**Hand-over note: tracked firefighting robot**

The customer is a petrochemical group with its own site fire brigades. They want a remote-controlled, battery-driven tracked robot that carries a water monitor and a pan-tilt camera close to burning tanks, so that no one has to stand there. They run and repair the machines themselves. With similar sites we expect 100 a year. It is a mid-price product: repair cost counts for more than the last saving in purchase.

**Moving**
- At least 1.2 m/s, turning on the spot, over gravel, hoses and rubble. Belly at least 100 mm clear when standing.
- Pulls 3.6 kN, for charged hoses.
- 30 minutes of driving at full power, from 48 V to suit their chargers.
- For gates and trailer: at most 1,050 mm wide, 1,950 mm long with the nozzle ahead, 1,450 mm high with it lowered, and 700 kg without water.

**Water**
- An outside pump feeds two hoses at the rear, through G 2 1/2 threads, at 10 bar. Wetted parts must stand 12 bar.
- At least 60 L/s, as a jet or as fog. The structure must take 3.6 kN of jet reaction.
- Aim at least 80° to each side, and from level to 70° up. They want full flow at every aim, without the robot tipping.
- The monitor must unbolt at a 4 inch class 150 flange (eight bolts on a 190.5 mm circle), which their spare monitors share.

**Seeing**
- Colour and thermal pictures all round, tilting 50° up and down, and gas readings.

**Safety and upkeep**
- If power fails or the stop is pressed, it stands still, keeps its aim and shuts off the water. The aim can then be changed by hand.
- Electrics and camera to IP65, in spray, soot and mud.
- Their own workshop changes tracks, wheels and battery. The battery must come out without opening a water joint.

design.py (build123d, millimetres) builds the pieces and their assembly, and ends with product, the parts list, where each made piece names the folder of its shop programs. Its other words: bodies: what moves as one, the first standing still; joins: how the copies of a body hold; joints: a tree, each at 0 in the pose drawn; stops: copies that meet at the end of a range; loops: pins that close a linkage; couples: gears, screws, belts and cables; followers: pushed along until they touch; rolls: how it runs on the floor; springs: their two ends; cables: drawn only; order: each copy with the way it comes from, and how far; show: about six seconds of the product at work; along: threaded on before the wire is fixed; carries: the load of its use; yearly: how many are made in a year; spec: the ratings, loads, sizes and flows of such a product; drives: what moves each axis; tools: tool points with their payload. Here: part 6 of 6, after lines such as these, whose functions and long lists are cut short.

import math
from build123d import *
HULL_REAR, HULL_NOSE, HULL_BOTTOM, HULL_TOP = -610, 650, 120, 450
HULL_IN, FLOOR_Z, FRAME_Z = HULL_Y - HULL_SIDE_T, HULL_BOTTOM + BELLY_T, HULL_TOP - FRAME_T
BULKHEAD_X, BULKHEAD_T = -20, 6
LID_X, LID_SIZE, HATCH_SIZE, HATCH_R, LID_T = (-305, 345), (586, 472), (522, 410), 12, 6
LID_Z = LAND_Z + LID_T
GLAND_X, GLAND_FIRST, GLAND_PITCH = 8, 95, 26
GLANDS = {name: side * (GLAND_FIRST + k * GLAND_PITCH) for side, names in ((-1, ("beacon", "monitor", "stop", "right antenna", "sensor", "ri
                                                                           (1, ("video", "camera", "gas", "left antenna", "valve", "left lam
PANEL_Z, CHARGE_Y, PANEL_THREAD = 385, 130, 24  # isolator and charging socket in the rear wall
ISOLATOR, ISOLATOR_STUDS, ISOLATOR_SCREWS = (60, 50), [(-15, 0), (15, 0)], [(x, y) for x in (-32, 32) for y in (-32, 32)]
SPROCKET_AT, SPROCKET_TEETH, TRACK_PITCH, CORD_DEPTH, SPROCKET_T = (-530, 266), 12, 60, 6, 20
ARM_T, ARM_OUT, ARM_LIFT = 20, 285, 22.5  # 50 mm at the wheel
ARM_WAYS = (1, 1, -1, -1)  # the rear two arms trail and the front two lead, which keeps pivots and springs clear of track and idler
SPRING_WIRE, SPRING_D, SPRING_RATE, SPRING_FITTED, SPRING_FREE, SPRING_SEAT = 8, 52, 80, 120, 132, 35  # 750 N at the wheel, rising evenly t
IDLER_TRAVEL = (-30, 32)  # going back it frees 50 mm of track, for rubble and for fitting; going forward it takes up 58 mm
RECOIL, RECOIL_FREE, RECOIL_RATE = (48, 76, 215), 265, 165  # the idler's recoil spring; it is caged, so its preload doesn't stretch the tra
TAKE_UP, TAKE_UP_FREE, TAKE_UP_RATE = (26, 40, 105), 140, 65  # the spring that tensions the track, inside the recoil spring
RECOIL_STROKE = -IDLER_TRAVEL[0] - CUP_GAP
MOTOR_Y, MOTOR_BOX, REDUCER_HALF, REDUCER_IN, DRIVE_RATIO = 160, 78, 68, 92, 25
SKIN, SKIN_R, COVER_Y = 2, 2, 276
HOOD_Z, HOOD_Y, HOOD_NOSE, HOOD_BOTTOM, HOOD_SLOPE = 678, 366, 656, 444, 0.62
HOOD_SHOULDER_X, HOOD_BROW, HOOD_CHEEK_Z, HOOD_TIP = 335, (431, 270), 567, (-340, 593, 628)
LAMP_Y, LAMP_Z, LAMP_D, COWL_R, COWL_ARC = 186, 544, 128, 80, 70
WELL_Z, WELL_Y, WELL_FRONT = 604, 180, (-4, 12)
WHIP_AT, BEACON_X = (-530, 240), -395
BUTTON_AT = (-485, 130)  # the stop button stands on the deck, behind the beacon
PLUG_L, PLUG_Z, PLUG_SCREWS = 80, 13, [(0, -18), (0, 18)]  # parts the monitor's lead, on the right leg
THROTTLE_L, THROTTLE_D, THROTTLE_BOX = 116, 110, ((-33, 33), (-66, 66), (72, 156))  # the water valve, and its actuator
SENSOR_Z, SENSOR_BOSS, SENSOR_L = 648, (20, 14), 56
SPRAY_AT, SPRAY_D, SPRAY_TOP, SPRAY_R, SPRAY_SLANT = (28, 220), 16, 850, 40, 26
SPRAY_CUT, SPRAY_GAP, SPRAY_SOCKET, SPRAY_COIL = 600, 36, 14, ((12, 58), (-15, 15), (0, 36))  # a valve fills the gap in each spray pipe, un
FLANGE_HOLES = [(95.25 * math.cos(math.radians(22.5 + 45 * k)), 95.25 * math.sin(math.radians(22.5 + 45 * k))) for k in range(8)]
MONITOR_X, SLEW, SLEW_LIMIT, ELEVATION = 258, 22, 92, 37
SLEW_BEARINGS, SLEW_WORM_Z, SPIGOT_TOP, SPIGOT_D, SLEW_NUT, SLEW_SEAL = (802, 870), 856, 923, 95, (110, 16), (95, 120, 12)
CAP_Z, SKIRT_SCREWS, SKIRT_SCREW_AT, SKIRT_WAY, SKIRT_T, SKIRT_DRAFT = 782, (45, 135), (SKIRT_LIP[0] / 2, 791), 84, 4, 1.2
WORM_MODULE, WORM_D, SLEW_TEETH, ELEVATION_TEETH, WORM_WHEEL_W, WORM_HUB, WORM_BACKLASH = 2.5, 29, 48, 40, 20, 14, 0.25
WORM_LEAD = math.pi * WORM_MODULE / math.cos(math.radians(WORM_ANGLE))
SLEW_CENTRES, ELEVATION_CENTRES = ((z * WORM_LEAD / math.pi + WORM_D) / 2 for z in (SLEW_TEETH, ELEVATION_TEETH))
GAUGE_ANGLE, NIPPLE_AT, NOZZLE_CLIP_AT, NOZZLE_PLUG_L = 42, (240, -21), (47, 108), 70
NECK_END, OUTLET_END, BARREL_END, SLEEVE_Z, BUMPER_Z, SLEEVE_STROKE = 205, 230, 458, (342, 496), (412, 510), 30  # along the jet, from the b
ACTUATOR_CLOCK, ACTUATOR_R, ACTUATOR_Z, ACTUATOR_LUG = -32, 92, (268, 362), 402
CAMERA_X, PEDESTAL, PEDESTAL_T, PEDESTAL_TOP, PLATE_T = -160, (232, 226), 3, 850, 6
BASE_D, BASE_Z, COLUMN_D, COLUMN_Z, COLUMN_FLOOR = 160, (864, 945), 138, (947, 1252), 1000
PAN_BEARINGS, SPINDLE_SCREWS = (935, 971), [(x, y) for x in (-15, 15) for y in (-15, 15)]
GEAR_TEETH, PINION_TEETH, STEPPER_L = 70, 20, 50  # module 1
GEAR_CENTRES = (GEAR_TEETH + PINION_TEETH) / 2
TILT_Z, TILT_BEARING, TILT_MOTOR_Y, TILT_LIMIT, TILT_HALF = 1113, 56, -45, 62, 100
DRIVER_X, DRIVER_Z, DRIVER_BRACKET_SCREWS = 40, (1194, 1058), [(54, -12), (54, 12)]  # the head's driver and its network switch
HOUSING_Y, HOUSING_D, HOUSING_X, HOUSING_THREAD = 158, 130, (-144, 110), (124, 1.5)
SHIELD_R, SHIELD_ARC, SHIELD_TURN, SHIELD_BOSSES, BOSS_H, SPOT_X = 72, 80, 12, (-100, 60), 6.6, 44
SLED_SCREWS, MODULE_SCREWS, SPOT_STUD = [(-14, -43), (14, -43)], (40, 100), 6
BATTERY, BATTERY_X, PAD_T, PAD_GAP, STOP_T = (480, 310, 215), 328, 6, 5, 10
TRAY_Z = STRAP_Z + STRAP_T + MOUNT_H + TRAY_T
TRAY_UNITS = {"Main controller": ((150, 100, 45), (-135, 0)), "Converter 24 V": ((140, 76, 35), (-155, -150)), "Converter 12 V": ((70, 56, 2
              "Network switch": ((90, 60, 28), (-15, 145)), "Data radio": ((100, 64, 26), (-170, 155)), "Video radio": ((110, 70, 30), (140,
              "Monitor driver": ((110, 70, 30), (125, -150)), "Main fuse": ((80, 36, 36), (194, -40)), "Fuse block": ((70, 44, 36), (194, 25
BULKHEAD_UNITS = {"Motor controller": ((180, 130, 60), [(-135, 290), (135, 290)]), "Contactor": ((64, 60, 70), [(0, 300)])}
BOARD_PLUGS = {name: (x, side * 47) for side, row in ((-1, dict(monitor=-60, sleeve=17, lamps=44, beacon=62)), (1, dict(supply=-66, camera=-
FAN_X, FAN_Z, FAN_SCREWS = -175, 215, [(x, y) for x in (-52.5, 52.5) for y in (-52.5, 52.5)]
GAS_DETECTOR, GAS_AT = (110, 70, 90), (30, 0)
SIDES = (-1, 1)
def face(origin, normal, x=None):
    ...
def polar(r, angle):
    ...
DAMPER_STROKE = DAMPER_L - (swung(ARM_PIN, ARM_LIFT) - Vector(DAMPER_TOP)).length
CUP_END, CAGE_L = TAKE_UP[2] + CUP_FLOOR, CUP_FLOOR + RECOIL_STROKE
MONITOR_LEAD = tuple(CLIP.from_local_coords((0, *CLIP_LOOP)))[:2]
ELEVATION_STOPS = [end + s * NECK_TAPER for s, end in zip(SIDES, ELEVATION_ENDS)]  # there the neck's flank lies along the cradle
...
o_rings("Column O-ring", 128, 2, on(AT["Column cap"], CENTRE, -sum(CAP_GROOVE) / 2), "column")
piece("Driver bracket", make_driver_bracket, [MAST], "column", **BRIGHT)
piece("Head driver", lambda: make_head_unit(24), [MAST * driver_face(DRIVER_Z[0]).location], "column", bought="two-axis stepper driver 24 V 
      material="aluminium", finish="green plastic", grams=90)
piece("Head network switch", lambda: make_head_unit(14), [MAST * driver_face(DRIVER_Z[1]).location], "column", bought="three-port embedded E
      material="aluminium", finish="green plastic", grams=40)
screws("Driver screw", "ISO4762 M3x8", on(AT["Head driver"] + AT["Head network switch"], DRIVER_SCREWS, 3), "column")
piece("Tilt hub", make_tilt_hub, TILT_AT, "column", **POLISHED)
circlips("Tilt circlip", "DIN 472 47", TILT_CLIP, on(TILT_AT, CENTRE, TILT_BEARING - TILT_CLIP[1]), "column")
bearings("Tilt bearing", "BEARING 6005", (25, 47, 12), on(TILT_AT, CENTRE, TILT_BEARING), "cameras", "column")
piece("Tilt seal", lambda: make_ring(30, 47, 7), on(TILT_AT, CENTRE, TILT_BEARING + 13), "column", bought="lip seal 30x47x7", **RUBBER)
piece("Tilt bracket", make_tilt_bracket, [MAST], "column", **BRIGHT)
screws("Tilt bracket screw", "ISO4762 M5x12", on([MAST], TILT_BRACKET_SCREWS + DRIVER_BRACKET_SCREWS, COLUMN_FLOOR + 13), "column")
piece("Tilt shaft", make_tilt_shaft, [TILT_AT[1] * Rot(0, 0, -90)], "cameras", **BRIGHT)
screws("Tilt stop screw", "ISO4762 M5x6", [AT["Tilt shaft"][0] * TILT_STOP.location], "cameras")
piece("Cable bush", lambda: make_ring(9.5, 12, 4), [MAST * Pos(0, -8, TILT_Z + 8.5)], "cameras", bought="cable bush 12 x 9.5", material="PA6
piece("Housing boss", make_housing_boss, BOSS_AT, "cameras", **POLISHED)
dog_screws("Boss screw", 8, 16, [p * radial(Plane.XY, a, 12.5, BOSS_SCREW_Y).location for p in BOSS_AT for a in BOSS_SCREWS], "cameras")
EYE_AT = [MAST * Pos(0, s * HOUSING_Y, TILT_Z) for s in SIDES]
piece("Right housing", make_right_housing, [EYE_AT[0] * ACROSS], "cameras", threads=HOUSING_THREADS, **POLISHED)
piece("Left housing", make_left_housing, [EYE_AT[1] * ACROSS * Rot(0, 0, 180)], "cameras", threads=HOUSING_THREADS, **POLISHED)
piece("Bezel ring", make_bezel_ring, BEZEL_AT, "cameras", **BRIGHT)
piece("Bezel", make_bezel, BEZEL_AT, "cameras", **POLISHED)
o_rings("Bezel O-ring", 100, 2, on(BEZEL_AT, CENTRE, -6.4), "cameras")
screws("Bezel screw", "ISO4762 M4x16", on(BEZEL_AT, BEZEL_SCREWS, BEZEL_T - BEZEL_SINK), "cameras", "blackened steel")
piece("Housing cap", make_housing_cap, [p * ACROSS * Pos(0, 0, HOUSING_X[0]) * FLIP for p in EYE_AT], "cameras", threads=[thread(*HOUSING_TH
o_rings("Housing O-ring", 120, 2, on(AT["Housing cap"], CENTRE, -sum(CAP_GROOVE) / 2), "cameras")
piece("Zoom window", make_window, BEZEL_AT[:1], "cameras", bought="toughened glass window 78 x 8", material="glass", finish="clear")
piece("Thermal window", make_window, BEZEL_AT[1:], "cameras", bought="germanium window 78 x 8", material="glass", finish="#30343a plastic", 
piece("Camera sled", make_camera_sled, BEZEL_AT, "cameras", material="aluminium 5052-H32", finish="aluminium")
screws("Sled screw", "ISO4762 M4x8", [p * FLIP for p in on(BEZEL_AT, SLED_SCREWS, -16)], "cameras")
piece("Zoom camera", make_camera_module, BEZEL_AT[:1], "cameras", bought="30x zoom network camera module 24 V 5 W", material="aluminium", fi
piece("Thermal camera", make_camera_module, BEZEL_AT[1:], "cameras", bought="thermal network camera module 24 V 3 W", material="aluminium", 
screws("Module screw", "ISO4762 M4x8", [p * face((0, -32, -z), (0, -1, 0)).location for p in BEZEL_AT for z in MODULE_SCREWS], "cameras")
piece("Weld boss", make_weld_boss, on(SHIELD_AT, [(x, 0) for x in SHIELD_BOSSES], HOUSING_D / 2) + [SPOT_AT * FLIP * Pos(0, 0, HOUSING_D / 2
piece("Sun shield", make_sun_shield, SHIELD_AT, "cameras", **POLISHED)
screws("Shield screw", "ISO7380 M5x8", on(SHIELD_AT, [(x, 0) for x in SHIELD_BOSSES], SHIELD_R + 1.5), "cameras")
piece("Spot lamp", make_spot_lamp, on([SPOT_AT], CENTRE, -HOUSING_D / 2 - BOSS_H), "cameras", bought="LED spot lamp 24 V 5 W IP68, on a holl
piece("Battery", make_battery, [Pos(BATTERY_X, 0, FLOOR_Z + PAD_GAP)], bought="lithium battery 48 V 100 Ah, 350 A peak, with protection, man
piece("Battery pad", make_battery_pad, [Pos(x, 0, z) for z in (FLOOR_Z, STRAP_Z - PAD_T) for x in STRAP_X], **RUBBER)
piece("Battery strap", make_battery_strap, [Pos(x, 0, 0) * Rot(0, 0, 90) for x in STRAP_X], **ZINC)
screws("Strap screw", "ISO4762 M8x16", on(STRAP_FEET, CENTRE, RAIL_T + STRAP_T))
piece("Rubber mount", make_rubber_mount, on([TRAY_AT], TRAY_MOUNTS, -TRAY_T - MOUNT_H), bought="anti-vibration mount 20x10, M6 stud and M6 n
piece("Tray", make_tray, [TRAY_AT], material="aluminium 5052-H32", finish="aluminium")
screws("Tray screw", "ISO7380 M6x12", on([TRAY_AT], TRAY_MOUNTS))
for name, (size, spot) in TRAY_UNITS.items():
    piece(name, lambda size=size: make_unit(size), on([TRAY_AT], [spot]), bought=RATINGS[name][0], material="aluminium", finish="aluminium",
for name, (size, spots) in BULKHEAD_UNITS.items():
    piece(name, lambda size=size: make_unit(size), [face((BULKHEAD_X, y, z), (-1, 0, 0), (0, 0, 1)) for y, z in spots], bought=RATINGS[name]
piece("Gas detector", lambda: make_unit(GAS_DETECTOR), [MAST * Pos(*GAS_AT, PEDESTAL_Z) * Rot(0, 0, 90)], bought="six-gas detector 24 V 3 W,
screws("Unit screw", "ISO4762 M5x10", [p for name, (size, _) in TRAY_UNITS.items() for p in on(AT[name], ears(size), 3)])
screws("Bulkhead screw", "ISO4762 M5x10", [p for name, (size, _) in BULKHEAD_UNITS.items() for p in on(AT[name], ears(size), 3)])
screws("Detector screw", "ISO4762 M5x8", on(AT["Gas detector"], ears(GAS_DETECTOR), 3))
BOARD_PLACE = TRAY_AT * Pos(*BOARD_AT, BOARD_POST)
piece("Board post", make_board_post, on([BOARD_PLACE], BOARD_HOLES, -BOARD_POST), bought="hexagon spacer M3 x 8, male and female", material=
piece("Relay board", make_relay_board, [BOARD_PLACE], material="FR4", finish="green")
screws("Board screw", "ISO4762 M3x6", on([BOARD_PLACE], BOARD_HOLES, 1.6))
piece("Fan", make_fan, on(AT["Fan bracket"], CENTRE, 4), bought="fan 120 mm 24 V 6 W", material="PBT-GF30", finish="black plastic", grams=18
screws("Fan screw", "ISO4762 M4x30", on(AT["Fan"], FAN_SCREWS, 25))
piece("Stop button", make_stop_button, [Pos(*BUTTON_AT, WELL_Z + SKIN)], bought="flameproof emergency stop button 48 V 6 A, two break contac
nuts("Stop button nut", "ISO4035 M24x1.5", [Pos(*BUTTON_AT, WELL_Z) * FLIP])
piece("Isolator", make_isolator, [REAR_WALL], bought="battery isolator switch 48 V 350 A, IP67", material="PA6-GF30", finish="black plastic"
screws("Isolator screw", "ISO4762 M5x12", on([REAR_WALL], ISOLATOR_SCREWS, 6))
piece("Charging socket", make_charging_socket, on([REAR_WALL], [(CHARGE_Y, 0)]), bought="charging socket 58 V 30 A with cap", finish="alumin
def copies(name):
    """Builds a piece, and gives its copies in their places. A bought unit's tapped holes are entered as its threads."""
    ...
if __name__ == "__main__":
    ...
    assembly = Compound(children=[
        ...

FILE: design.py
        *copies("Unit screw"),  # Unit screw
        *copies("Bulkhead screw"),  # Bulkhead screw
        *copies("Detector screw"),  # Detector screw
        *copies("Board post"),  # Board post
        *copies("Relay board"),  # Relay board
        *copies("Board screw"),  # Board screw
        *copies("Fan"),  # Fan
        *copies("Fan screw"),  # Fan screw
        *copies("Stop button"),  # Stop button
        *copies("Stop button nut"),  # Stop button nut
        *copies("Isolator"),  # Isolator
        *copies("Isolator screw"),  # Isolator screw
        *copies("Charging socket"),  # Charging socket
    ])


# ================================================================ Product
def all_of(*names):
    return [f"{name}-{k + 1}" for name in names for k in range(len(AT[name]))]


def point(place, *p):
    return list((place * Pos(*p)).position)


def heading(place, way=(0, 0, 1)):
    return [round(v, 6) for v in (place * Pos(*way)).position - place.position]


def hinge(moves, carrier, place, name=None, **facts):
    return {"name": name or moves, "type": "hinge", "on": carrier, "moves": moves, "at": point(place, 0, 0, 0), "axis": heading(place), **facts}


def joined(how, first, *others):
    return [[a, b, how] for a in all_of(first) for b in all_of(*others)]


def paired(how, first, second):
    return [[a, b, how] for a, b in zip(all_of(first), all_of(second))]


def seated(ring, *seats):
    """Rings pressed into or onto their seats, which take them in turn."""
    return [[a, b, "press"] for a, b in zip(all_of(ring), all_of(*seats) * 2)]


def crosswise(place, way=1):
    return face(place.position, (0, way, 0)).location


bodies = {}
for name, owners in BODY.items():
    for copy, body in zip(all_of(name), owners):
        bodies.setdefault(body, []).append(copy)

joints = [hinge(arm, "hull", crosswise(p, way), range=[0, ARM_LIFT]) for arm, p, way in zip(ARMS, PIVOT_AT, ARM_WAYS * 2)]
joints += [{**hinge(slide, "hull", p), "type": "slide", "range": list(IDLER_TRAVEL)} for slide, p in zip(SLIDES, AT["Spring seat"])]
joints += [{**hinge(cup, slide, p * Pos(0, 0, CUP_END)), "type": "slide", "range": [0, RECOIL_STROKE]} for cup, slide, p in zip(CUPS, SLIDES, TENSION_AT)]
joints += [hinge(damper, "hull", crosswise(p), range=[-10, 10]) for damper, p in zip(DAMPERS, POST_AT)]
joints += [{**hinge(shaft, damper, p), "type": "slide", "range": [0, DAMPER_STROKE]} for shaft, damper, p in zip(RODS, DAMPERS, DAMPER_AT)]
joints += [hinge(name, carrier, crosswise(p)) for name, carrier, p in zip(WHEELS + SPROCKETS, CARRIERS + ["hull"] * 2, HUB_AT + DRIVE_AT)]
joints += [hinge(name, "hull", p) for name, p in zip(ROTORS, MOTOR_AT)]
joints += [hinge("turret", "hull", FOOT * Pos(0, 0, SLEW_WORM_Z), "slew", range=[s * SLEW_LIMIT - SLEW for s in SIDES]),
           hinge("outlet", "turret", CASE * FLIP, "elevation", range=[stop - ELEVATION for stop in ELEVATION_STOPS]),
           {**hinge("sleeve", "outlet", JET * Pos(0, 0, SLEEVE_Z[0])), "type": "slide", "range": [-SLEEVE_STROKE, 0]},
           hinge("valve disc", "hull", THROTTLE_AT, "water valve", range=[0, 90]),
           *[hinge(name, "turret", p) for name, p in zip(WORMS, WORM_AT)],
           hinge("column", "hull", MAST * Pos(0, 0, PAN_BEARINGS[0]), "pan"), hinge("cameras", "column", TILT_AT[0], "tilt", range=[-TILT_LIMIT, TILT_LIMIT]),
           *[hinge(name, carrier, p) for name, carrier, p in zip(PINIONS, ("hull", "column"), PINION_AT)]]

RIM_OF = dict(zip(WHEELS, all_of("Road wheel", "Idler", "Carrier roller")))
couples = [{"follows": name, "drive": SPROCKETS[k], "between": [rim, f"Sprocket-{k + 1}"], "belt": f"Track-{k + 1}"} for k, s in enumerate(SIDES) for name, rim in RIM_OF.items() if NAME[s] in name]
couples += [{"follows": ROTORS[k], "drive": SPROCKETS[k], "ratio": DRIVE_RATIO, "between": [f"Reducer input-{k + 1}", f"Reducer output-{k + 1}"], "unit": True} for k in (0, 1)]
couples += [{"follows": "slew worm", "drive": "slew", "ratio": SLEW_TEETH, "between": ["Worm-1", "Slew wheel-1"]},
            {"follows": "elevation worm", "drive": "elevation", "ratio": -ELEVATION_TEETH, "between": ["Elevation worm-1", "Elevation wheel-1"]},
            {"follows": "pan pinion", "drive": "pan", "ratio": -GEAR_TEETH / PINION_TEETH, "between": ["Pinion-1", "Head gear-1"]},
            {"follows": "tilt pinion", "drive": "tilt", "ratio": GEAR_TEETH / PINION_TEETH, "between": ["Pinion-2", "Head gear-2"]}]

drives = [{"joint": SPROCKETS[k], "by": [f"Motor stator-{k + 1}", f"Motor rotor-{k + 1}"], "rated": 220, "peak": 440, "speed": 720, "brake": True} for k in (0, 1)]

# The monitor's peaks are those of its driver's 6 A. At 10 bar, raising the nozzle takes 69 N m: weight with water 35, seat 24, trunnions 10.
# The bronze wheels' flanks bear 410 MPa at the elevation's peak and 225 MPa at the slew's, of the 520 MPa that CuSn12Ni allows
drives += [{"joint": "slew", "by": ["Slew motor-1", "Slew motor shaft-1"], "rated": 64, "peak": 85, "speed": 24},
           {"joint": "elevation", "by": ["Elevation motor-1", "Elevation motor shaft-1"], "rated": 140, "peak": 185, "speed": 10},
           {"joint": "sleeve", "by": ["Actuator case-1", "Actuator rod-1"], "rated": 600, "peak": 800, "speed": 6},
           {"joint": "water valve", "by": ["Water valve body-1", "Water valve disc-1"], "rated": 40, "peak": 50, "speed": 15},
           *[{"joint": name, "by": [f"Stepper case-{k + 1}", f"Stepper shaft-{k + 1}"], "rated": 8, "peak": 10, "speed": 10} for k, name in enumerate(("pan", "tilt"))]]

joins = [*joined("weld", "Belly", "Hull side", "Top frame", "Bulkhead", "Strap block", "Battery stop", "Idler pad", "Tow eye", "Fan bracket"), *joined("weld", "Hull side", "Top frame", "Bulkhead"),
         *joined("weld", "Top frame", "Cover bracket", "Bulkhead", "Stand lug", "Saddle lug"), *paired("weld", "Hull side", "Idler pad"), *joined("weld", "Pedestal bridge", "Weld nut"),
         *paired("weld", "Hull side", "Tension lug"), *paired("weld", "Hull side", "Lug gusset"), *paired("weld", "Tension lug", "Lug gusset"), *paired("weld", "Idler slide", "Push arm"),
         *paired("weld", "Hull side", "Side rib"), *paired("weld", "Idler pad", "Side rib"), *joined("weld", "Bulkhead", "Side rib"),
         *joined("weld", "Right side plate", "Right side rim"), *joined("weld", "Left side plate", "Left side rim"),
         *joined("weld", "Hood top", "Right hood side", "Left hood side", "Hood nose", "Lamp cowl"), *joined("weld", "Hood nose", "Hood skirt", "Lamp cowl"),
         ["Hood skirt-1", "Right hood side-1", "weld"], ["Hood skirt-2", "Left hood side-1", "weld"],
         *joined("weld", "Deck floor", "Right deck side", "Left deck side", "Well wall", "Deck rim"), *joined("weld", "Deck rim", "Right deck side", "Left deck side", "Well wall"),
         *joined("weld", "Tail plate", "Deck floor", "Right deck side", "Left deck side"),
         *joined("weld", "Main pipe", "Inlet fork", "Pipe saddle", "Spray pipe"), ["Main pipe-1", "Grooved end-1", "weld"], ["Pipe bend-1", "Grooved end-2", "weld"],
         *[[half, end, "clamp"] for half, pipe in zip(all_of("Coupling half"), all_of("Grooved end") * 2) for end in (pipe, "Water valve body-1")],
         *joined("weld", "Riser", "Pipe bend", "Riser flange", "Sensor boss"),
         *joined("weld", "Riser flange", "Monitor leg"), *joined("weld", "Inlet fork", "Inlet nipple"),
         *joined("weld", "Pedestal shell", "Pedestal foot", "Pedestal back", "Pedestal top"), *joined("weld", "Pedestal back", "Pedestal foot", "Pedestal top"),
         *joined("weld", "Column", "Column floor", "Tilt hub"),
         *[["Right housing-1", copy, "weld"] for copy in ("Housing boss-1", "Bezel ring-1", "Weld boss-1", "Weld boss-2", "Weld boss-5")],
         *[["Left housing-1", copy, "weld"] for copy in ("Housing boss-2", "Bezel ring-2", "Weld boss-3", "Weld boss-4")],
         *seated("Damper bush", "Damper body", "Damper rod"), *paired("press", "Swing arm", "Pivot bush"), *paired("press", "Swing arm", "Axle"), *paired("press", "Swing arm", "Damper pin"),
         *paired("press", "Idler slide", "Idler axle"), *paired("press", "Push arm", "Spring seat"), *paired("press", "Drive shaft", "Sprocket hub"),
         *paired("press", "Drive housing", "Drive seal"), *paired("press", "Tilt hub", "Tilt seal"), *paired("press", "Hand knob", "Knob pin"), ["Tilt shaft-1", "Cable bush-1", "press"],
         *seated("Slew seal", "Slew cap"), *seated("Slew stop pin", "Slew cap"), *seated("Shaft seal", "Gear case"), *seated("Pan seal", "Pan base"), ["Lead clip-2", "Nozzle plug-1", "clamp"],
         *seated("Trunnion bush", "Outlet"), *seated("Shaft bush", "Elbow"), *seated("Lid bush", "Gear case lid"), *seated("Gear case dowel", "Elbow"), *seated("Swivel seal", "Elbow"),
         *seated("Worm seal", "Elbow", "Gear case"),
         *seated("Wheel bearing outer", "Road wheel", "Idler"), *seated("Roller bearing outer", "Carrier roller"), *seated("Drive bearing inner", "Drive shaft"),
         *seated("Slew bearing inner", "Slew spigot"), *seated("Slew bearing outer", "Elbow"), *seated("Worm bearing outer", "Elbow", "Gear case"), *seated("Worm bearing inner", "Worm", "Elevation worm"),
         *seated("Drive O-ring", "Drive housing"), *seated("Base O-ring", "Slew spigot"), *seated("Seat O-ring", "Ball seat"), *seated("Barrel O-ring", "Outlet"), *seated("Sleeve O-ring", "Barrel"),
         *seated("Bezel O-ring", "Bezel"), *seated("Column O-ring", "Column cap"), *seated("Housing O-ring", "Housing cap"),
         *[[pad, seat, "glue"] for pad, seat in zip(all_of("Battery pad"), ["Belly-1"] * 2 + all_of("Battery strap"))],
         ["Sleeve-1", "Bumper-1", "glue"], ["Bezel-1", "Zoom window-1", "glue"], ["Bezel-2", "Thermal window-1", "glue"], *paired("glue", "Headlight", "Headlight lens")]


# ---- Cables
def cable(d, *corners, finish="black rubber"):
    """Runs through its corners, each bent to three and a half diameters. A corner is a point of the hull, or a body and a point."""
    corners = [(c[0], Vector(c[1])) if isinstance(c[0], str) else ("hull", Vector(c)) for c in corners]
    ways = [(b - a).normalized() for (_, a), (_, b) in zip(corners, corners[1:])]
    through = [(*corners[0], ways[0])]
    for (body, p), u, v in zip(corners[1:], ways, ways[1:]):
        back = 3.5 * d * math.tan(math.radians(u.get_angle(v)) / 2)
        through += [(body, p - u * back, u)] * ((p - u * back - through[-1][1]).dot(u) > 1) + [(body, p + v * back, v)]
    through += [(*corners[-1], ways[-1])]
    return {"d": d, "finish": finish, "through": [[body, list(p), list(way)] for body, p, way in through]}


def riding(body, place, *spots):
    return [(body, point(place, *p)) for p in spots]


def plug(name, z=None, out=25, aside=0):
    """From a terminal of the relay board, outward and up to that height."""
    x, y, low = point(BOARD_PLACE * Pos(aside, 0), *BOARD_PLUGS[name], 6)
    away = y + math.copysign(out, BOARD_PLUGS[name][1])
    return [(x, y, low), (x, away, low)] + [(x, away, z)] * bool(z)

def lid(name, x, y, z):
    """From the top of a unit on the tray, up to that height."""
    u, v, low = point(AT[name][0], x, y, TRAY_UNITS[name][0][2])
    return [(u, v, low), (u, v, z)]


def behind(*spots):
    """Points by their distance behind the bulkhead."""
    return [(BULKHEAD_X - back, y, z) for back, y, z in spots]


def gland(name, high=500, low=420):
    return [(GLAND_X + 75, GLANDS[name], low + 4), (GLAND_X, GLANDS[name], low), (GLAND_X, GLANDS[name], high)]


def tilt_way(x, y, side):
    """Down into the tilt shaft, and along it into a housing."""
    return [*riding("column", MAST, (x, y, TILT_Z + 48)), *riding("cameras", MAST, (x, y, TILT_Z), (x, side * (TILT_HALF + 18), TILT_Z))]


POLE_X, POLE_Z, WALL_X, STUD_X = BATTERY_X + BATTERY[0] / 2 + 6, FLOOR_Z + PAD_GAP + BATTERY[2] - 45, HULL_REAR + 45, HULL_REAR + ISOLATOR[1] + 20
WAY_X, WAY_Y, BOX_X = CAMERA_X + PEDESTAL_WAY[0], PEDESTAL_WAY[1], SPROCKET_AT[0] + REDUCER_HALF + 155
PLUG_OUT, PLUG_IN = (point(PLUG_AT, s * PLUG_L / 2, 0, PLUG_Z) for s in SIDES)
POWER, LANE_Y, LANE_Z, (PLUS_Y, MINUS_Y) = "orange rubber", 215, TRAY_Z + 17, BATTERY_POLES

# Rails
#   48 V, battery, 350 A peak: 50 mm2 by the 250 A main fuse and the isolator to the contactor, and from there to both motor controllers. The fuse block
#         hangs ahead of the contactor on the same 50 mm2, and guards every thinner wire: 20 A and 5 A for the converters, 2 A for the stop circuit.
#         The stop button opens the contactor's coil and the 24 V converter's enable: all drives go dead, both brakes fall in, and the water valve and both spray valves shut.
#         Return: 50 mm2 from the battery's minus to both motor controllers, and 6 mm2 to the minus bar on the tray, which takes a lead from each converter.
#         The contactor's coil returns to the minus stud of the left motor controller. The hull carries no current; every cable of the other rails has both poles.
#         The charging socket, 30 A, goes to the battery's protected charge port.
#   24 V, converter, 30 A, against 20 A with every load at its peak: the relay board, with a blade fuse for each output.
#   12 V, converter, 5 A: main controller, network switch and both radios. No lead of this rail leaves the hull.
# Loads
#   Track motors, 70 A and 150 A peak: motor controllers, 3 x 16 mm2. Brakes, 1 A, and encoders: the controllers' brake outputs and inputs.
#   Slew and elevation motors, 4.5 A, held to 6 A, and their encoders: the monitor driver (fuse 15 A; CAN to the main controller), by the monitor's lead.
#   Sleeve actuator, 1 A: two relays (3 A each), by a pair of the same lead.
#   Water valve, 1.3 A, and through its actuator's outlets both spray valves, 0.7 A together: the board's valve terminal (3 A, CAN). Pressure sensor: an analogue input of the main controller, with a current limit.
#   Gas detector (RS-485) and fan, 0.4 A together: the board's sensor terminal (2 A).
#   Headlights, 0.8 A each, and beacon, 0.4 A: two relays (3 A, 2 A). The headlights' leads have plugs, and slack for the hood to slide off; they are drawn taut
#   Pan and tilt steppers, 1 A, home switches and spot lamp: the head's driver, by the camera cable (3 A, RS-485) and two rings a pole of the slip ring.
#   Both cameras: the head's network switch, whose uplink takes the slip ring's Ethernet channel and the video cable to the hull's switch.
cables = [
    # 48 V
    cable(12, (POLE_X, PLUS_Y, POLE_Z), (POLE_X + 42, PLUS_Y, POLE_Z), (POLE_X + 42, PLUS_Y, LANE_Z), (562, PLUS_Y, LANE_Z), finish=POWER),
    cable(12, (550, -58, LANE_Z), (550, -LANE_Y, LANE_Z), (40, -LANE_Y, LANE_Z), (40, -36, LANE_Z), (-400, -36, LANE_Z), (-470, -15, PANEL_Z), (STUD_X, -15, PANEL_Z), finish=POWER),
    cable(12, (STUD_X, 15, PANEL_Z), (-470, 15, PANEL_Z), (-400, -5, PANEL_Z), *behind((58, -5, PANEL_Z), (58, -5, 332)), finish=POWER),
    *[cable(12, *behind((35, s * 30, 310), (35, s * 70, 310)), finish=POWER) for s in SIDES],
    cable(12, (POLE_X, MINUS_Y, POLE_Z), (POLE_X + 42, MINUS_Y, POLE_Z), (POLE_X + 42, LANE_Y, POLE_Z), (35, LANE_Y, POLE_Z), (35, 37, LANE_Z), *behind((110, 37, LANE_Z), (110, 115, 350), (60, 115, 350))),
    cable(12, *behind((45, 70, 250), (45, -70, 250))),
    cable(12, *behind((58, 20, 332), (58, 20, 394)), (64, 20, 394), (64, LANE_Y, LANE_Z), (546, LANE_Y, LANE_Z), (546, 47, LANE_Z), finish=POWER),
    cable(8, (WALL_X, CHARGE_Y, PANEL_Z), (-480, CHARGE_Y, PANEL_Z), (-380, -20, 402), (66, -20, 402), (66, -20, POLE_Z), (BATTERY_X - BATTERY[0] / 2, -20, POLE_Z - 12), finish=POWER),
    *[cable(14, *behind((60, s * MOTOR_Y, 365), (120, s * MOTOR_Y, 365)), (-215, s * MOTOR_Y, 395), (BOX_X, s * MOTOR_Y, 395), (BOX_X, s * MOTOR_Y, SPROCKET_AT[1] + MOTOR_BOX), finish=POWER) for s in SIDES],
    *[cable(6, *behind((60, s * MOTOR_Y, z)), (x, s * MOTOR_Y, z)) for s in SIDES for x, z in ((-200, SPROCKET_AT[1]), (-224, SPROCKET_AT[1] + 42))],
    cable(7, *lid("Fuse block", -25, -12, 445), *lid("Converter 24 V", 55, -10, 445)[::-1], finish=POWER),
    cable(5, *lid("Fuse block", 0, -15, 446), *lid("Converter 12 V", 15, -10, 446)[::-1], finish=POWER),
    cable(7, (POLE_X, MINUS_Y, POLE_Z + 9.5), (600, MINUS_Y, POLE_Z + 9.5), (600, TRAY_UNITS["Minus bar"][1][1], 426), *lid("Minus bar", 22, 0, 426)[::-1]),
    cable(7, *lid("Minus bar", -22, 0, 439), *lid("Converter 24 V", 55, 10, 439)[::-1]),
    cable(5, *lid("Minus bar", -11, 0, 434), *lid("Converter 12 V", 15, 20, 439)[::-1]),
    # Stop circuit
    cable(5, *lid("Fuse block", 25, -12, 439), (350, -150, 439), (190, -145, 439), *gland("stop"), (-400, GLANDS["stop"], 500), (BUTTON_AT[0], GLANDS["stop"], LID_Z + 9), (*BUTTON_AT, LID_Z + 9), (*BUTTON_AT, WELL_Z + SKIN - 45)),
    cable(5, *lid("Fuse block", -25, 12, 446), (130, -30, 446), (70, -30, 414), *behind((30, -30, 414), (30, -20, 332))),
    cable(5, *behind((45, 30, 270), (45, 70, 259))),
    # 12 V and data
    cable(5, (298, -122, 395), (298, -96, 395), (250, -96, 395), (250, -50, 395)), cable(5, (285, -122, 388), (285, 115, 388)),
    cable(5, (268, 160, 390), (208, 160, 390)), cable(5, (358, 160, 390), (413, 160, 390)), cable(5, (225, 50, 390), (225, 130, 390), (268, 130, 390)),
    cable(6, *plug("control", out=56), (330, 93, 395), (250, 93, 395), (250, 50, 395)),
    cable(5, (118, 30, 412), *behind((30, 30, 412), (30, 100, 412), (30, 100, 380))), cable(5, *behind((15, 70, 372), (15, -70, 372))),
    cable(4, *lid("Main controller", 60, -30, 433), *lid("Monitor driver", -40, 20, 433)[::-1]),
    cable(4, *lid("Main controller", -55, -40, 436), (120, GLANDS["sensor"], 436), *gland("sensor", 497), (90, -80, 497), (350, -80, 497), (390, 0, 560), (390, 0, SENSOR_Z), point(AT["Pressure sensor"][0], 0, 0, SENSOR_L)),
    *[cable(5, *start, *gland(f"{NAME[s]} antenna"), (-450, GLANDS[f"{NAME[s]} antenna"], 500), (WHIP_AT[0], s * WHIP_AT[1], 520), (WHIP_AT[0], s * WHIP_AT[1], WELL_Z - 12))
      for s, start in zip(SIDES, ([*lid("Video radio", 5, 0, 422), (473, -175, 422), (150, -175, 422)], lid("Data radio", 0, 11, 424)))],
    cable(5, *lid("Network switch", -25, 15, 441), (130, GLANDS["video"], 441), *gland("video"), (WAY_X, WAY_Y - 10, 500), (WAY_X, WAY_Y - 10, 770), (CAMERA_X, -3.2, 800), (CAMERA_X, -3.2, BASE_Z[0])),
    # 24 V
    cable(7, *lid("Converter 24 V", 40, 25, 438), *plug("supply", 438)[::-1]),
    cable(6, *plug("monitor", out=45), (365, -102, 387), (375, -128, 387), (398, -128, 387)),
    cable(4, *plug("sleeve"), (412, -95, 387), (412, -115, 387)),
    cable(4, *plug("sensors", 427, 15, 3), (100, 42, 427), (60, 42, 410), *behind((15, 42, 404), (138, 42, 410), (138, 42, FAN_Z + 60))),
    *[cable(5, *plug("lamps", 415, 25 - 4 * s, 2.5 * s), (385, s * 197, 415), (150, s * 222, 415), *gland(f"{NAME[s]} lamp", 497), (110, s * 215, 497), (520, s * 215, 497), (570, s * LAMP_Y, LAMP_Z),
            (HOOD_NOSE + SKIN - 48, s * LAMP_Y, LAMP_Z)) for s in SIDES],
    cable(5, *plug("beacon", 427), *gland("beacon"), (BEACON_X, GLANDS["beacon"], 500), (BEACON_X, GLANDS["beacon"], 582), (BEACON_X, 0, 582), (BEACON_X, 0, WELL_Z + SKIN)),
    cable(5, *plug("valve", 422), (330, GLANDS["valve"], 422), *gland("valve", 497), (90, 150, 497), (90, 150, 620), point(THROTTLE_AT, -6, THROTTLE_BOX[1][1], 100)),
    *[cable(4, *[(SPRAY_AT[0] + 6, s * y, SPRAY_CUT + 32) for y in (THROTTLE_BOX[1][1], SPRAY_AT[1] - SPRAY_COIL[0][1])]) for s in SIDES],
    cable(5, *plug("sensors", 434, aside=-3), (300, GLANDS["gas"], 434), *gland("gas"), (WAY_X, WAY_Y + 14, 500), (WAY_X, WAY_Y + 14, 670), (WAY_X + 30, 30, 670), (CAMERA_X + GAS_AT[0] - GAS_DETECTOR[1] / 2, 30, 670)),
    cable(5, *plug("camera", 427), (290, GLANDS["camera"], 427), *gland("camera"), (WAY_X - 10, WAY_Y, 500), (WAY_X - 10, WAY_Y, 770), (CAMERA_X - 2, 2.5, 806), (CAMERA_X - 2, 2.5, BASE_Z[0])),
    # Camera head
    cable(3, *riding("hull", MAST, (*HOME_SWITCH, BASE_Z[0] + SWITCH_ENDS[0]), (*HOME_SWITCH, 828), (3, 2, 828), (3, 2, BASE_Z[0]))),
    cable(3, *riding("hull", MAST, (11, 0, 880), (GEAR_CENTRES - 21, 0, 880))),
    cable(5, *riding("column", MAST, (-3, 0, BASE_Z[0] + 56), (-3, 0, 1030), (-50, 0, 1030), (-50, 0, DRIVER_Z[0] + 12), (DRIVER_X - 24, 0, DRIVER_Z[0] + 12))),
    cable(4, *riding("column", MAST, (3, 0, BASE_Z[0] + 56), (3, 0, 1026), (31, 45, 1026), (31, 45, DRIVER_Z[1]), (31, 26, DRIVER_Z[1]))),
    cable(4, *riding("column", MAST, (DRIVER_X - 24, -20, DRIVER_Z[0]), (-40, -30, DRIVER_Z[0]), (-40, -30, TILT_Z - GEAR_CENTRES), (-21, -30, TILT_Z - GEAR_CENTRES))),
    cable(3, *riding("column", MAST, (DRIVER_X - 24, -20, DRIVER_Z[0] - 12), (-46, -20, DRIVER_Z[0] - 12), (-46, -20, TILT_Z - HOME_SWITCH[0]), (-HOME_SWITCH[1] - 4, -20, TILT_Z - HOME_SWITCH[0]))),
    *[cable(3.5, *riding("column", MAST, (31 + 2 * s, -26, DRIVER_Z[1]), (31 + 2 * s, -39, DRIVER_Z[1]), (31 + 2 * s, -39, TILT_Z + 48)), *tilt_way(2 * s, -8 + 1.5 * s, s),
            *riding("cameras", MAST, (-45, s * (TILT_HALF + 18), TILT_Z), (-45, s * HOUSING_Y, TILT_Z), (HOUSING_X[1] - 125, s * HOUSING_Y, TILT_Z))) for s in SIDES],
    cable(2.5, *riding("column", MAST, (DRIVER_X - 24, -10.5, DRIVER_Z[0] - 12), (2, -10.5, DRIVER_Z[0] - 12)), *tilt_way(2, -10.5, -1)[1:],
          *riding("cameras", EYE_AT[0], (10, 36, -42), (SPOT_X, 0, -46), (SPOT_X, 0, SPOT_STUD - HOUSING_D / 2 - BOSS_H))),
    # Monitor
    cable(8, *lid("Monitor driver", -30, -5, 431), (330, -110, 424), *gland("monitor", PLUG_IN[2], 412), (110, *PLUG_IN[1:]), PLUG_IN),
    cable(8, PLUG_OUT, (MONITOR_LEAD[0] + 4, *PLUG_OUT[1:]), (*MONITOR_LEAD, 641), (*MONITOR_LEAD, 712), (MONITOR_LEAD[0], -135, 760),
          *riding("hull", FOOT, (*polar(135, -100), 765), (*polar(135, -128), 716), (*polar(80, -150), 714), *[(*polar(84, a), 728 - (a + 190) / 16) for a in (-190, -230, -270)]),
          *riding("turret", TURRET, (SKIRT_WAY, 0, 740), (SKIRT_WAY, 0, SLEW_WORM_Z), (100, 27 - SLEW_CENTRES, SLEW_WORM_Z))),
    cable(6, *riding("turret", TURRET, (135, 27 - SLEW_CENTRES, SLEW_WORM_Z), (135, 20, SLEW_WORM_Z)), *riding("turret", WORM_AT[1], (0, -27, 165))),
    cable(5, *riding("turret", TURRET, (115, -SLEW_CENTRES, SLEW_WORM_Z + 27), (135, -125, 915)), *riding("outlet", JET, (70, -100, 80)), *riding("outlet", NOZZLE_PLUG_AT, (0, 0, -27), (0, 0, -8))),
    cable(5, *riding("outlet", NOZZLE_PLUG_AT, (0, 0, NOZZLE_PLUG_L), (0, 0, NOZZLE_PLUG_L + 22)), *riding("outlet", JET, (135, -25, 190), (135, -60, 222)), *riding("outlet", PUSHER_AT, (ACTUATOR_R + 10, 0, 225), (ACTUATOR_R + 10, 0, ACTUATOR_Z[0] - 10))),
]


# ---- Order of assembly
def copies_of(what):
    """The copies of "Name", of "Name-2", or of a list of these."""
    return [c for w in ([what] if isinstance(what, str) else what) for c in (all_of(w) if w in AT else [w])]


def place_of(copy):
    name, number = copy.rsplit("-", 1)
    return AT[name][int(number) - 1]


def put(what, *path):
    """One step; the moves lead from the place outward."""
    step = {"put": copies_of(what)}
    if len(path) > 1:
        return [{**step, "path": [list(move) for move in path]}]
    return [{**step, "from": list(Vector(path[0]).normalized()), "travel": Vector(path[0]).length} if path else step]


def fit(what, travel, *then, way=(0, 0, 1), lead=None):
    """Brings each copy along its own axis; those that come the same way share a step."""
    ways = {}
    for copy in copies_of(what):
        ways.setdefault(tuple(heading(place_of(lead or copy), way)), []).append(copy)
    return [step for w, some in ways.items() for step in put(some, Vector(w) * travel, *then)]


def bearing(name, numbers, travel):
    return fit([f"{name} {ring}-{k}" for k in numbers for ring in ("inner", "outer")], travel)


def group(name, *steps):
    return [{"group": name, "steps": [step for some in steps for step in some]}]


def numbered(name, numbers):
    return [f"{name}-{k}" for k in numbers]


def by_side(what, reach):
    return [step for s in SIDES for step in put([c for c in copies_of(what) if s * place_of(c).position.Y > 0], (0, s * reach, 0))]


def through_hatch(what):
    """Nuts inside the hull: off their stubs, to the middle of the nearer hatch, and up."""
    return [step for c in copies_of(what) for p in [place_of(c).position] for step in put(c, (0, -math.copysign(30, p.Y), 0), (LID_X[p.X > BULKHEAD_X] - p.X, 0, 0), (0, -p.Y / 4, 0), UP)]


UP, DOWN = (0, 0, 400), (0, 0, -400)
order = [*put("Belly"), *put("Bulkhead", UP), *put(["Strap block", "Battery stop", "Fan bracket"], UP), *by_side("Hull side", 60), *put("Idler pad", (-40, 0, 0), UP), *put("Side rib", UP), *put("Top frame", UP),
         *put(["Cover bracket", "Stand lug", "Saddle lug"], UP), *by_side("Tension lug", 60), *by_side("Lug gusset", 60), *put("Tow eye", (-100, 0, 0)),
         *by_side(["Pivot pin", "Roller stub", "Damper post", "Side plate post"], 250), *through_hatch(["Stub nut", "Post nut"])]
for k, (s, side) in enumerate(NAME.items(), 1):
    order += [*group(f"drive {side}", put(numbered("Reducer case", [k]) + [f"Reducer output-{k}", f"Reducer input-{k}"]),
                     fit([f"Motor {part}-{k}" for part in ("stator", "rotor", "brake", "encoder")], 60), fit(numbered("Motor screw", range(4 * k - 3, 4 * k + 1)), 260)),
              *put(f"@drive {side}", (0, -s * 40, 0), (0, 0, 100), (50, 0, 0), (0, -s * 20, 0), UP),
              # Shaft and housing are joined on the bench. A sleeve through the seal's bore backs the outer bearing's inner ring, so no force goes through the balls
              *group(f"shaft {side}", put(f"Drive shaft-{k}"), bearing("Drive bearing", [k], -160), fit(f"Shaft circlip-{k}", -160)),
              *group(f"housing {side}", put(f"Drive housing-{k}"), bearing("Drive bearing", [k + 2], -100), fit(f"Housing circlip-{k}", -100), put(f"@shaft {side}", (0, -s * 200, 0)),
                     fit(f"Reducer key-{k}", 40), fit(f"Sprocket key-{k}", 6, (0, s * 80, 0)), fit(f"Drive seal-{k}", 100), fit(f"Drive O-ring-{k}", -160)), *put(f"@housing {side}", (0, s * 260, 0)),
              *fit(numbered("Drive bolt", range(4 * k - 3, 4 * k + 1)), 200)]
for k, (s, _, _, station) in enumerate(STATIONS, 1):
    order += [*group(f"arm {station}", put(f"Swing arm-{k}"), fit(f"Pivot bush-{k}", 40), fit(f"Axle-{k}", -170), fit(f"Damper pin-{k}", -50)), *put(f"@arm {station}", (0, s * 220, 0)),
              *put([f"{part}-{k}" for part in ("Damper body", "Damper rod", "Spring")], (0, s * 220, 0))]
order += [*fit("Pivot washer", 200), *fit("Pivot screw", 200), *by_side("Damper bush", 200), *fit("Damper washer", 200), *fit("Damper screw", 200)]
for k, (s, side) in enumerate(NAME.items(), 1):
    order += [*fit(f"Tension screw-{k}", 125, (0, s * 220, 0)), *[step for c in (f"Tension nut-{k}", f"Tension nut-{k + 2}", f"Spring guide-{k}", f"Take-up spring-{k}") for step in fit(c, 70, (0, s * 220, 0))],
              *fit(numbered("Slide strip", (2 * k - 1, 2 * k)), 220),
              # A press holds the cup down by its flange while the shoulder screw goes in, or comes out
              *group(f"slide {side}", put(f"Idler slide-{k}"), put(f"Push arm-{k}", (0, s * 60, 0)), fit(f"Idler axle-{k}", -170), fit(f"Spring seat-{k}", -40),
                     fit(f"Idler spring-{k}", -100), fit(f"Recoil cup-{k}", -130), fit(f"Recoil screw-{k}", 225)), *put(f"@slide {side}", (110, 0, 0), (0, s * 220, 0))]
order += [*fit("Slide bush", 200), *fit("Slide bolt", 200),
          *fit("Sprocket hub", 150), *fit("Sprocket", 150), *fit("Sprocket bolt", 150), *fit("End plate", 100), *fit("End bolt", 100),  # a stud in the shaft's end draws the hub on
          *[step for kind, (*_, members) in HUB_KINDS.items() for k, name in enumerate((WHEELS[m] for m in members), 1) for step in (
              *group(name, put(RIM_OF[name]), bearing(f"{kind} bearing", [k], 150), fit(f"{kind} spacer-{k}", 150), bearing(f"{kind} bearing", [k + len(members)], 60)), *fit("@" + name, 200, lead=RIM_OF[name]))],
          *fit(["Wheel nut", "Roller nut"], 100), *fit(["Hub cap", "Roller cap"], 100), *fit("Cap screw", 100),
          {"put": all_of("Track"), "in_place": "wound"},
          *put("Bulkhead grommet", (120, 0, 0), UP), *put("Fan", (30, 0, 0), UP), *fit("Fan screw", 40, UP), *put(list(BULKHEAD_UNITS), (-40, 0, 0), UP), *fit("Bulkhead screw", 85, UP),
          *fit(["Isolator", "Charging socket"], 150), *fit("Isolator screw", 60), *put("Gland", UP),
          *put(numbered("Battery pad", (1, 2)), UP), *put("Battery", UP), *put(numbered("Battery pad", (3, 4)), UP), *put("Battery strap", UP), *put("Strap screw", UP), *put("Rubber mount", UP),
          *group("tray", put("Tray"), put([*TRAY_UNITS, "Board post"], UP), put(["Unit screw", "Relay board"], UP), put("Board screw", UP)), *put("@tray", (0, 0, 10), (LID_X[1] - BATTERY_X, 0, 0), UP), *put("Tray screw", UP),
          *group("stand", put("Pipe bend"), put("Grooved end-2", (-60, 0, 0)), put("Riser", UP), fit("Sensor boss", 40), put("Riser flange", UP), fit("Monitor leg", 100, way=(0, 1, 0))),
          *group("waterway", put("Main pipe"), put("Pipe saddle", (-60, 0, 0)), put("Inlet fork", (-60, 0, 0)), fit("Inlet nipple", 60), put("Grooved end-1", (60, 0, 0)), fit("Spray pipe", 100, way=(0, 1, 0)), put("Spray valve", UP), put("Spray standpipe", UP),
                 *[put(what, (60, 0, 0)) for what in ("Coupling gasket-1", ["Water valve body", "Water valve disc"], "Coupling gasket-2", "@stand")],
                 fit("Coupling half", 200), put("Coupling bolt", UP), put("Coupling nut", DOWN)),
          *put("@waterway", (-10, 0, 0), UP), *fit(["Stand screw", "Saddle screw"], 60),
          # The lids go in last, as in service, and no water joint is opened for them. Tray and battery leave the front hatch tilted 40 degrees, nose up, under the pipe's bend
          *[step for what, s in (("Lid gasket-1", -1), ("Lid gasket-2", 1), ("Rear lid", -1), ("Front lid", 1)) for step in put(what, (0, 0, 5), (s * 700, 0, 0))], *put("Lid screw", (0, 0, 100)),
          *fit("Pressure sensor", 100), *fit("Lead clip-1", 60), *fit("Clip screw-1", 60), *fit("Lead plug", 60), *fit("Plug screw", 60),
          *group("bridge", put("Pedestal bridge"), put("Weld nut", DOWN)), *put("@bridge", UP), *put("Bridge screw", UP),
          *group("deck", put("Deck floor"), put("Well wall", UP), put("Deck rim", UP), put("Right deck side", (0, -60, 0)), put("Left deck side", (0, 60, 0)), put("Tail plate", (-60, 0, -60)),
                 put(["Beacon body", "Beacon dome", "Beacon guard"], UP), put(["Beacon screw", "Whip antenna", "Stop button"], UP), put(["Beacon nut", "Antenna nut", "Stop button nut"], DOWN)),
          *put("@deck", UP), *fit("Deck screw", 200), *put("Spray grommet", UP), *put("Spray head", UP), *fit("Check valve", 150), *fit("Hose coupling", 100),
          *group("hood", put("Hood top"), put("Right hood side", (0, -60, 0)), put("Left hood side", (0, 60, 0)), put("Hood nose", (60, 0, 0)), put("Hood skirt", DOWN), put("Lamp cowl", UP),
                 fit(["Headlight", "Headlight lens"], 100), fit("Lamp screw", 60, DOWN))]
order += [*group("spigot", put("Slew spigot"), bearing("Slew bearing", [1], 150), put("Slew spacer", UP), fit("Slew key", 30), put("Slew wheel", UP), bearing("Slew bearing", [2], 100),
                 put("Slew nut", UP)),
          *group("slew cap", put("Slew cap"), put(["Slew seal", "Slew stop pin"], DOWN)),
          *group("monitor base", put("Monitor base"), fit("Slew stop screw", 30)),
          *group("gear case", put("Gear case"), fit("Shaft seal", 60)),
          *group("nozzle plug", put("Lead clip-2"), fit("Nozzle plug", 30)),
          *group("outlet", put("Outlet"), fit("Trunnion bush-1", 40)),
          *group("seat", put("Ball seat"), fit("Seat O-ring", -30)),
          *group("barrel", put("Barrel"), fit("Spider", 120), fit("Sleeve O-ring", 60)),
          *group("sleeve", put("Sleeve"), fit("Bumper", 120)),
          *group("gear lid", put("Gear case lid"), fit("Lid bush", -30)),
          *group("monitor", put("Elbow"), put("Swivel seal-2", DOWN), put("Swivel seal-1", DOWN), fit("Shaft bush", 40), fit("Gear case dowel", 30), fit("Worm seal-1", 150), bearing("Worm bearing", [1], 150), put("@spigot", DOWN),
                 put("@slew cap", DOWN), put("Slew cap screw", DOWN), put("Base O-ring", DOWN), put("@monitor base", DOWN), put("Spigot screw", DOWN),
                 fit("@seat", 120, lead="Ball seat-1"), fit("@outlet", 150, lead="Ball seat-1"), fit("Collar", 300), fit("Collar screw", 40), fit("Trunnion pin", 80), fit("Trunnion screw", 40),
                 fit("Trunnion shaft", 120), fit("@gear case", 100, lead="Gear case-1"), fit("Gear case screw", 100), fit("Worm seal-2", 150), bearing("Worm bearing", [2], 150),
                 fit("Elevation wheel", 80), fit("@gear lid", 40, lead="Gear case lid-1"), fit("Gear lid screw", 40),
                 [{**step, "lead": WORM_LEAD, "at": point(p, 0, 0, 0)} for step, p in zip(fit(["Worm", "Elevation worm"], 180), WORM_AT)], bearing("Worm bearing", (3, 4), 60),
                 fit(["Slew motor", "Slew motor shaft"], 60), fit(["Elevation motor", "Elevation motor shaft"], 60),
                 fit("Gearmotor screw", 160), fit("Hand knob", -50), fit("Knob pin", 40), fit(["Gauge", "Grease nipple"], 30),
                 fit("Barrel O-ring", 60), fit("@barrel", 300, lead="Barrel-1"), fit("@sleeve", 200, lead="Sleeve-1"), fit("Stem", 120), fit("Baffle", 100), fit("Baffle screw", 100),
                 fit(["Actuator case", "Actuator rod"], 60, way=(1, 0, 0)), fit(["Actuator screw", "Sleeve screw"], 100), fit("@nozzle plug", 40, lead="Lead clip-2"), fit("Clip screw-2", 40)),
          *put("Flange gasket", UP), *put("@monitor", UP),  # built and pressure-tested as a unit
          *[step for c, (x, y) in zip(all_of("Flange bolt"), FLANGE_HOLES) for step in put(c, (0, 0, 40), (2 * x, 2 * y, 0))], *fit("Skirt", 130, way=(0, 1, 0)), *fit("Skirt screw", 60),
          *put("@hood", (HOOD_NOSE - HOOD_TIP[0] + 50, 0, 0)), *fit("Hood screw", 200),
          *group("pedestal", put("Pedestal foot"), put("Pedestal shell", UP), put("Pedestal back", UP), put("Pedestal top", UP), put("Gas detector", (0, 0, 20), (-GAS_AT[0], 0, 0), UP), put("Detector screw", UP)),
          *put("@pedestal", UP), *put("Pedestal screw", UP), *put("Pedestal grommet", (0, 0, 130), (-PEDESTAL_WAY[0], -PEDESTAL_WAY[1], 0), UP)]
for k, (side, glass, camera) in enumerate((("Right", "Zoom window", "Zoom camera"), ("Left", "Thermal window", "Thermal camera")), 1):
    order += [*group(f"eye {k}", put(f"Camera sled-{k}"), fit(camera, 60, way=(0, 1, 0)), fit(numbered("Module screw", (2 * k - 1, 2 * k)), 30)),
              *group(f"bezel {k}", put(f"Bezel-{k}"), fit(f"Bezel O-ring-{k}", -40), fit(glass, -40), fit(f"@eye {k}", -60, lead=f"Bezel-{k}"), fit(numbered("Sled screw", (2 * k - 1, 2 * k)), 150)),
              *group(f"gear {k}", put(f"Head gear-{k}"), fit(f"Home mark-{k}", 20)),
              *group(f"housing cap {k}", put(f"Housing cap-{k}"), fit(f"Housing O-ring-{k}", -40)),
              *group(f"camera {k}", put(f"{side} housing"), fit(f"Housing boss-{k}", -60), fit(numbered("Weld boss", (1, 2, 5) if k == 1 else (3, 4)), 30), fit(f"Bezel ring-{k}", 40),
                     put(f"@bezel {k}", (200, 0, 0)), fit(numbered("Bezel screw", range(6 * k - 5, 6 * k + 1)), 40))]

order += [*group("head plate", put("Head plate"), put("Home switch-1", UP), put("Switch nut-1", UP), put(["Stepper case-1", "Stepper shaft-1"], UP), put("Pan motor screw", DOWN), put("Pinion-1", UP), fit("Pinion screw-1", 20),
                 put(["Slip ring stator", "Slip ring rotor"], UP), put("Slip ring screw", UP)),
          *group("tilt motor", put("Tilt bracket"), fit("Home switch-2", 100), fit("Switch nut-2", 100), fit(["Stepper case-2", "Stepper shaft-2"], 60), fit("Tilt motor screw", 30), fit("Pinion-2", 30), fit("Pinion screw-2", 20)),
          *group("head driver", put("Driver bracket"), fit(["Head driver", "Head network switch"], 30), fit("Driver screw", 40)),
          *group("column", put("Column"), put("Column floor", DOWN), fit("Tilt hub", 60), fit("Tilt circlip", 60), put("Pan spindle", DOWN), put("Spindle screw", UP), put("@tilt motor", UP), put("@head driver", UP), put("Tilt bracket screw", UP),
                 put("@gear 2", (0, 0, 12), (-22, 0, 0), UP), fit("Tilt shaft", 260), fit("Gear screw-2", 200), put(["Cable bush", "Tilt stop screw"], UP), bearing("Tilt bearing", (1, 2), 80), fit("Tilt seal", 80)),
          *group("cap", put("Column cap"), put("Column O-ring", DOWN)),
          *group("head", put("Pan base"), bearing("Pan bearing", [1], -120), bearing("Pan bearing", [2], 60), put("Pan seal", UP), put("@column", UP), put("@gear 1", DOWN), put("Spindle circlip", DOWN), fit("Gear screw-1", 20, DOWN),
                 put("@head plate", DOWN), put("Base screw", DOWN), put("@camera 1", (0, -100, 0)), put("@camera 2", (0, 100, 0)), fit("Boss screw", 100), put("Spot lamp", DOWN),
                 *[put(f"@housing cap {k}", (-40, 0, 0)) for k in (1, 2)], put("@cap", UP), fit("Sun shield", 200), fit("Shield screw", 30)),  # the caps go on once the leads are plugged
          *put("@head", UP), *put("Head screw", (0, 0, 100))]
for s, side in NAME.items():
    order += [*group(f"guard {side}", put(f"{side.title()} side plate"), put(f"{side.title()} side rim", (0, -s * 60, 0))), *put(f"@guard {side}", (0, s * 100, 0))]
order += fit("Side plate screw", 60)

product = {
    "name": "Tracked firefighting robot", "yearly": 100,
    "pieces": {name: facts for name, (_, facts) in PIECES.items()},
    "bodies": bodies, "joins": joins, "joints": joints, "couples": couples, "drives": drives, "cables": cables, "order": order,
    "loops": [{"between": [shaft, arm], "at": point(p, 0, 0, 0), "axis": [0, 1, 0]} for shaft, arm, p in zip(RODS, ARMS, DAMPER_AT)],
    "springs": [{"copy": copy, "from": [shaft, point(p, 0, 0, SPRING_SEAT)], "to": [damper, point(p, 0, 0, SPRING_SEAT + SPRING_FITTED)]} for copy, shaft, damper, p in zip(all_of("Spring"), RODS, DAMPERS, DAMPER_AT)]
    + [{"copy": copy, "from": ["hull", point(p, 0, 0, 0)], "to": [cup, point(p, 0, 0, TAKE_UP[2])]} for copy, cup, p in zip(all_of("Take-up spring"), CUPS, TENSION_AT)]
    + [{"copy": copy, "from": [cup, point(p, 0, 0, 0)], "to": [slide, point(p, 0, 0, RECOIL[2])]} for copy, cup, slide, p in zip(all_of("Idler spring"), CUPS, SLIDES, AT["Idler spring"])],
    "followers": [{"joint": cup, "between": [f"Recoil cup-{k}", f"Spring guide-{k}"], "toward": -1} for k, cup in enumerate(CUPS, 1)],
    "stops": [{"joint": arm, "at": at, "between": [f"Damper rod-{k}", f"Damper body-{k}"]} for k, arm in enumerate(ARMS, 1) for at in (0, ARM_LIFT)]
    + [{"joint": slide, "at": at, "between": [f"Idler slide-{k}", f"Slide bush-{bush}"]} for k, slide in enumerate(SLIDES, 1) for at, bush in zip(IDLER_TRAVEL, (4 * k - 1, 4 * k - 3))]
    + [{"joint": cup, "at": at, "between": [f"Recoil cup-{k}", f"{stop}-{k}"]} for k, cup in enumerate(CUPS, 1) for at, stop in ((0, "Recoil screw"), (RECOIL_STROKE, "Spring seat"))]
    + [{"joint": "slew", "at": s * SLEW_LIMIT - SLEW, "between": ["Slew stop pin-1", copy]} for s, copy in zip(SIDES, all_of("Slew stop screw"))]
    + [{"joint": "elevation", "at": stop - ELEVATION, "between": ["Outlet-1", "Elbow-1"]} for stop in ELEVATION_STOPS]
    + [{"joint": "tilt", "at": s * TILT_LIMIT, "between": ["Tilt stop screw-1", "Tilt bracket-1"]} for s in SIDES],
    "rolls": {"along": [1, 0, 0], "wheels": [[SPROCKETS[k], f"Sprocket-{k + 1}"] for k in (0, 1)]},
    "tools": [{"on": "Barrel-1", "at": point(JET, 0, 0, BUMPER_Z[1]), "payload_kg": 2}],  # the water in outlet and nozzle
    "carries": [{"on": all_of("Top frame"), "newtons": 1000}],  # 100 kg of extra equipment
    "show": [{"move": {"roll": 500}, "seconds": 1.5}, {"light": True, "seconds": 0.3}, {"move": {"pan": -50, "tilt": 20}, "seconds": 1},
             {"move": {"slew": -70, "elevation": -25}, "seconds": 1.2}, {"move": {"sleeve": -SLEEVE_STROKE}, "seconds": 0.5},
             {"move": {"slew": 30, "elevation": 25, "pan": 45, "tilt": -10}, "seconds": 1.5}, {"move": {"slew": 0, "elevation": 0, "pan": 0, "tilt": 0, "sleeve": 0}, "seconds": 1}],
    "spec": {"grams": 620000,
             "size": [1650, 939, 1364], "volts": 48, "ip": 65,  # IP65: hull, gear cases and camera head; hood, deck and pedestal are open covers
             # The jet pushes back with up to 3.6 kN. The water valve stays shut until the hose is charged. Where pressure, aim and slope together would tip the robot,
             # the main controller trims the valve, and lowers the nozzle only once the riser's pressure sensor shows that it has
             "loads": [{"on": "Barrel-1", "newtons": 3600, "way": heading(JET, (0, 0, -1))}, {"on": "Tow eye-1", "newtons": 3600, "way": [-1, 0, 0]},
                       *[{"in": copy, "bar": 12} for copy in all_of("Main pipe", "Elbow", "Outlet", "Barrel")]],
             "flows": [{"of": "water", "bar": 10, "in": point(inlet, 0, 0, 76), "out": end, **valve} for inlet, spray in zip(AT["Hose coupling"], AT["Spray head"])
                       for end, valve in ((point(JET, 0, 0, SLEEVE_Z[1] - 8), {"open": {"water valve": 0}, "shut": {"water valve": 90}}), (point(spray, 0, 0, 28), {}))]},
}
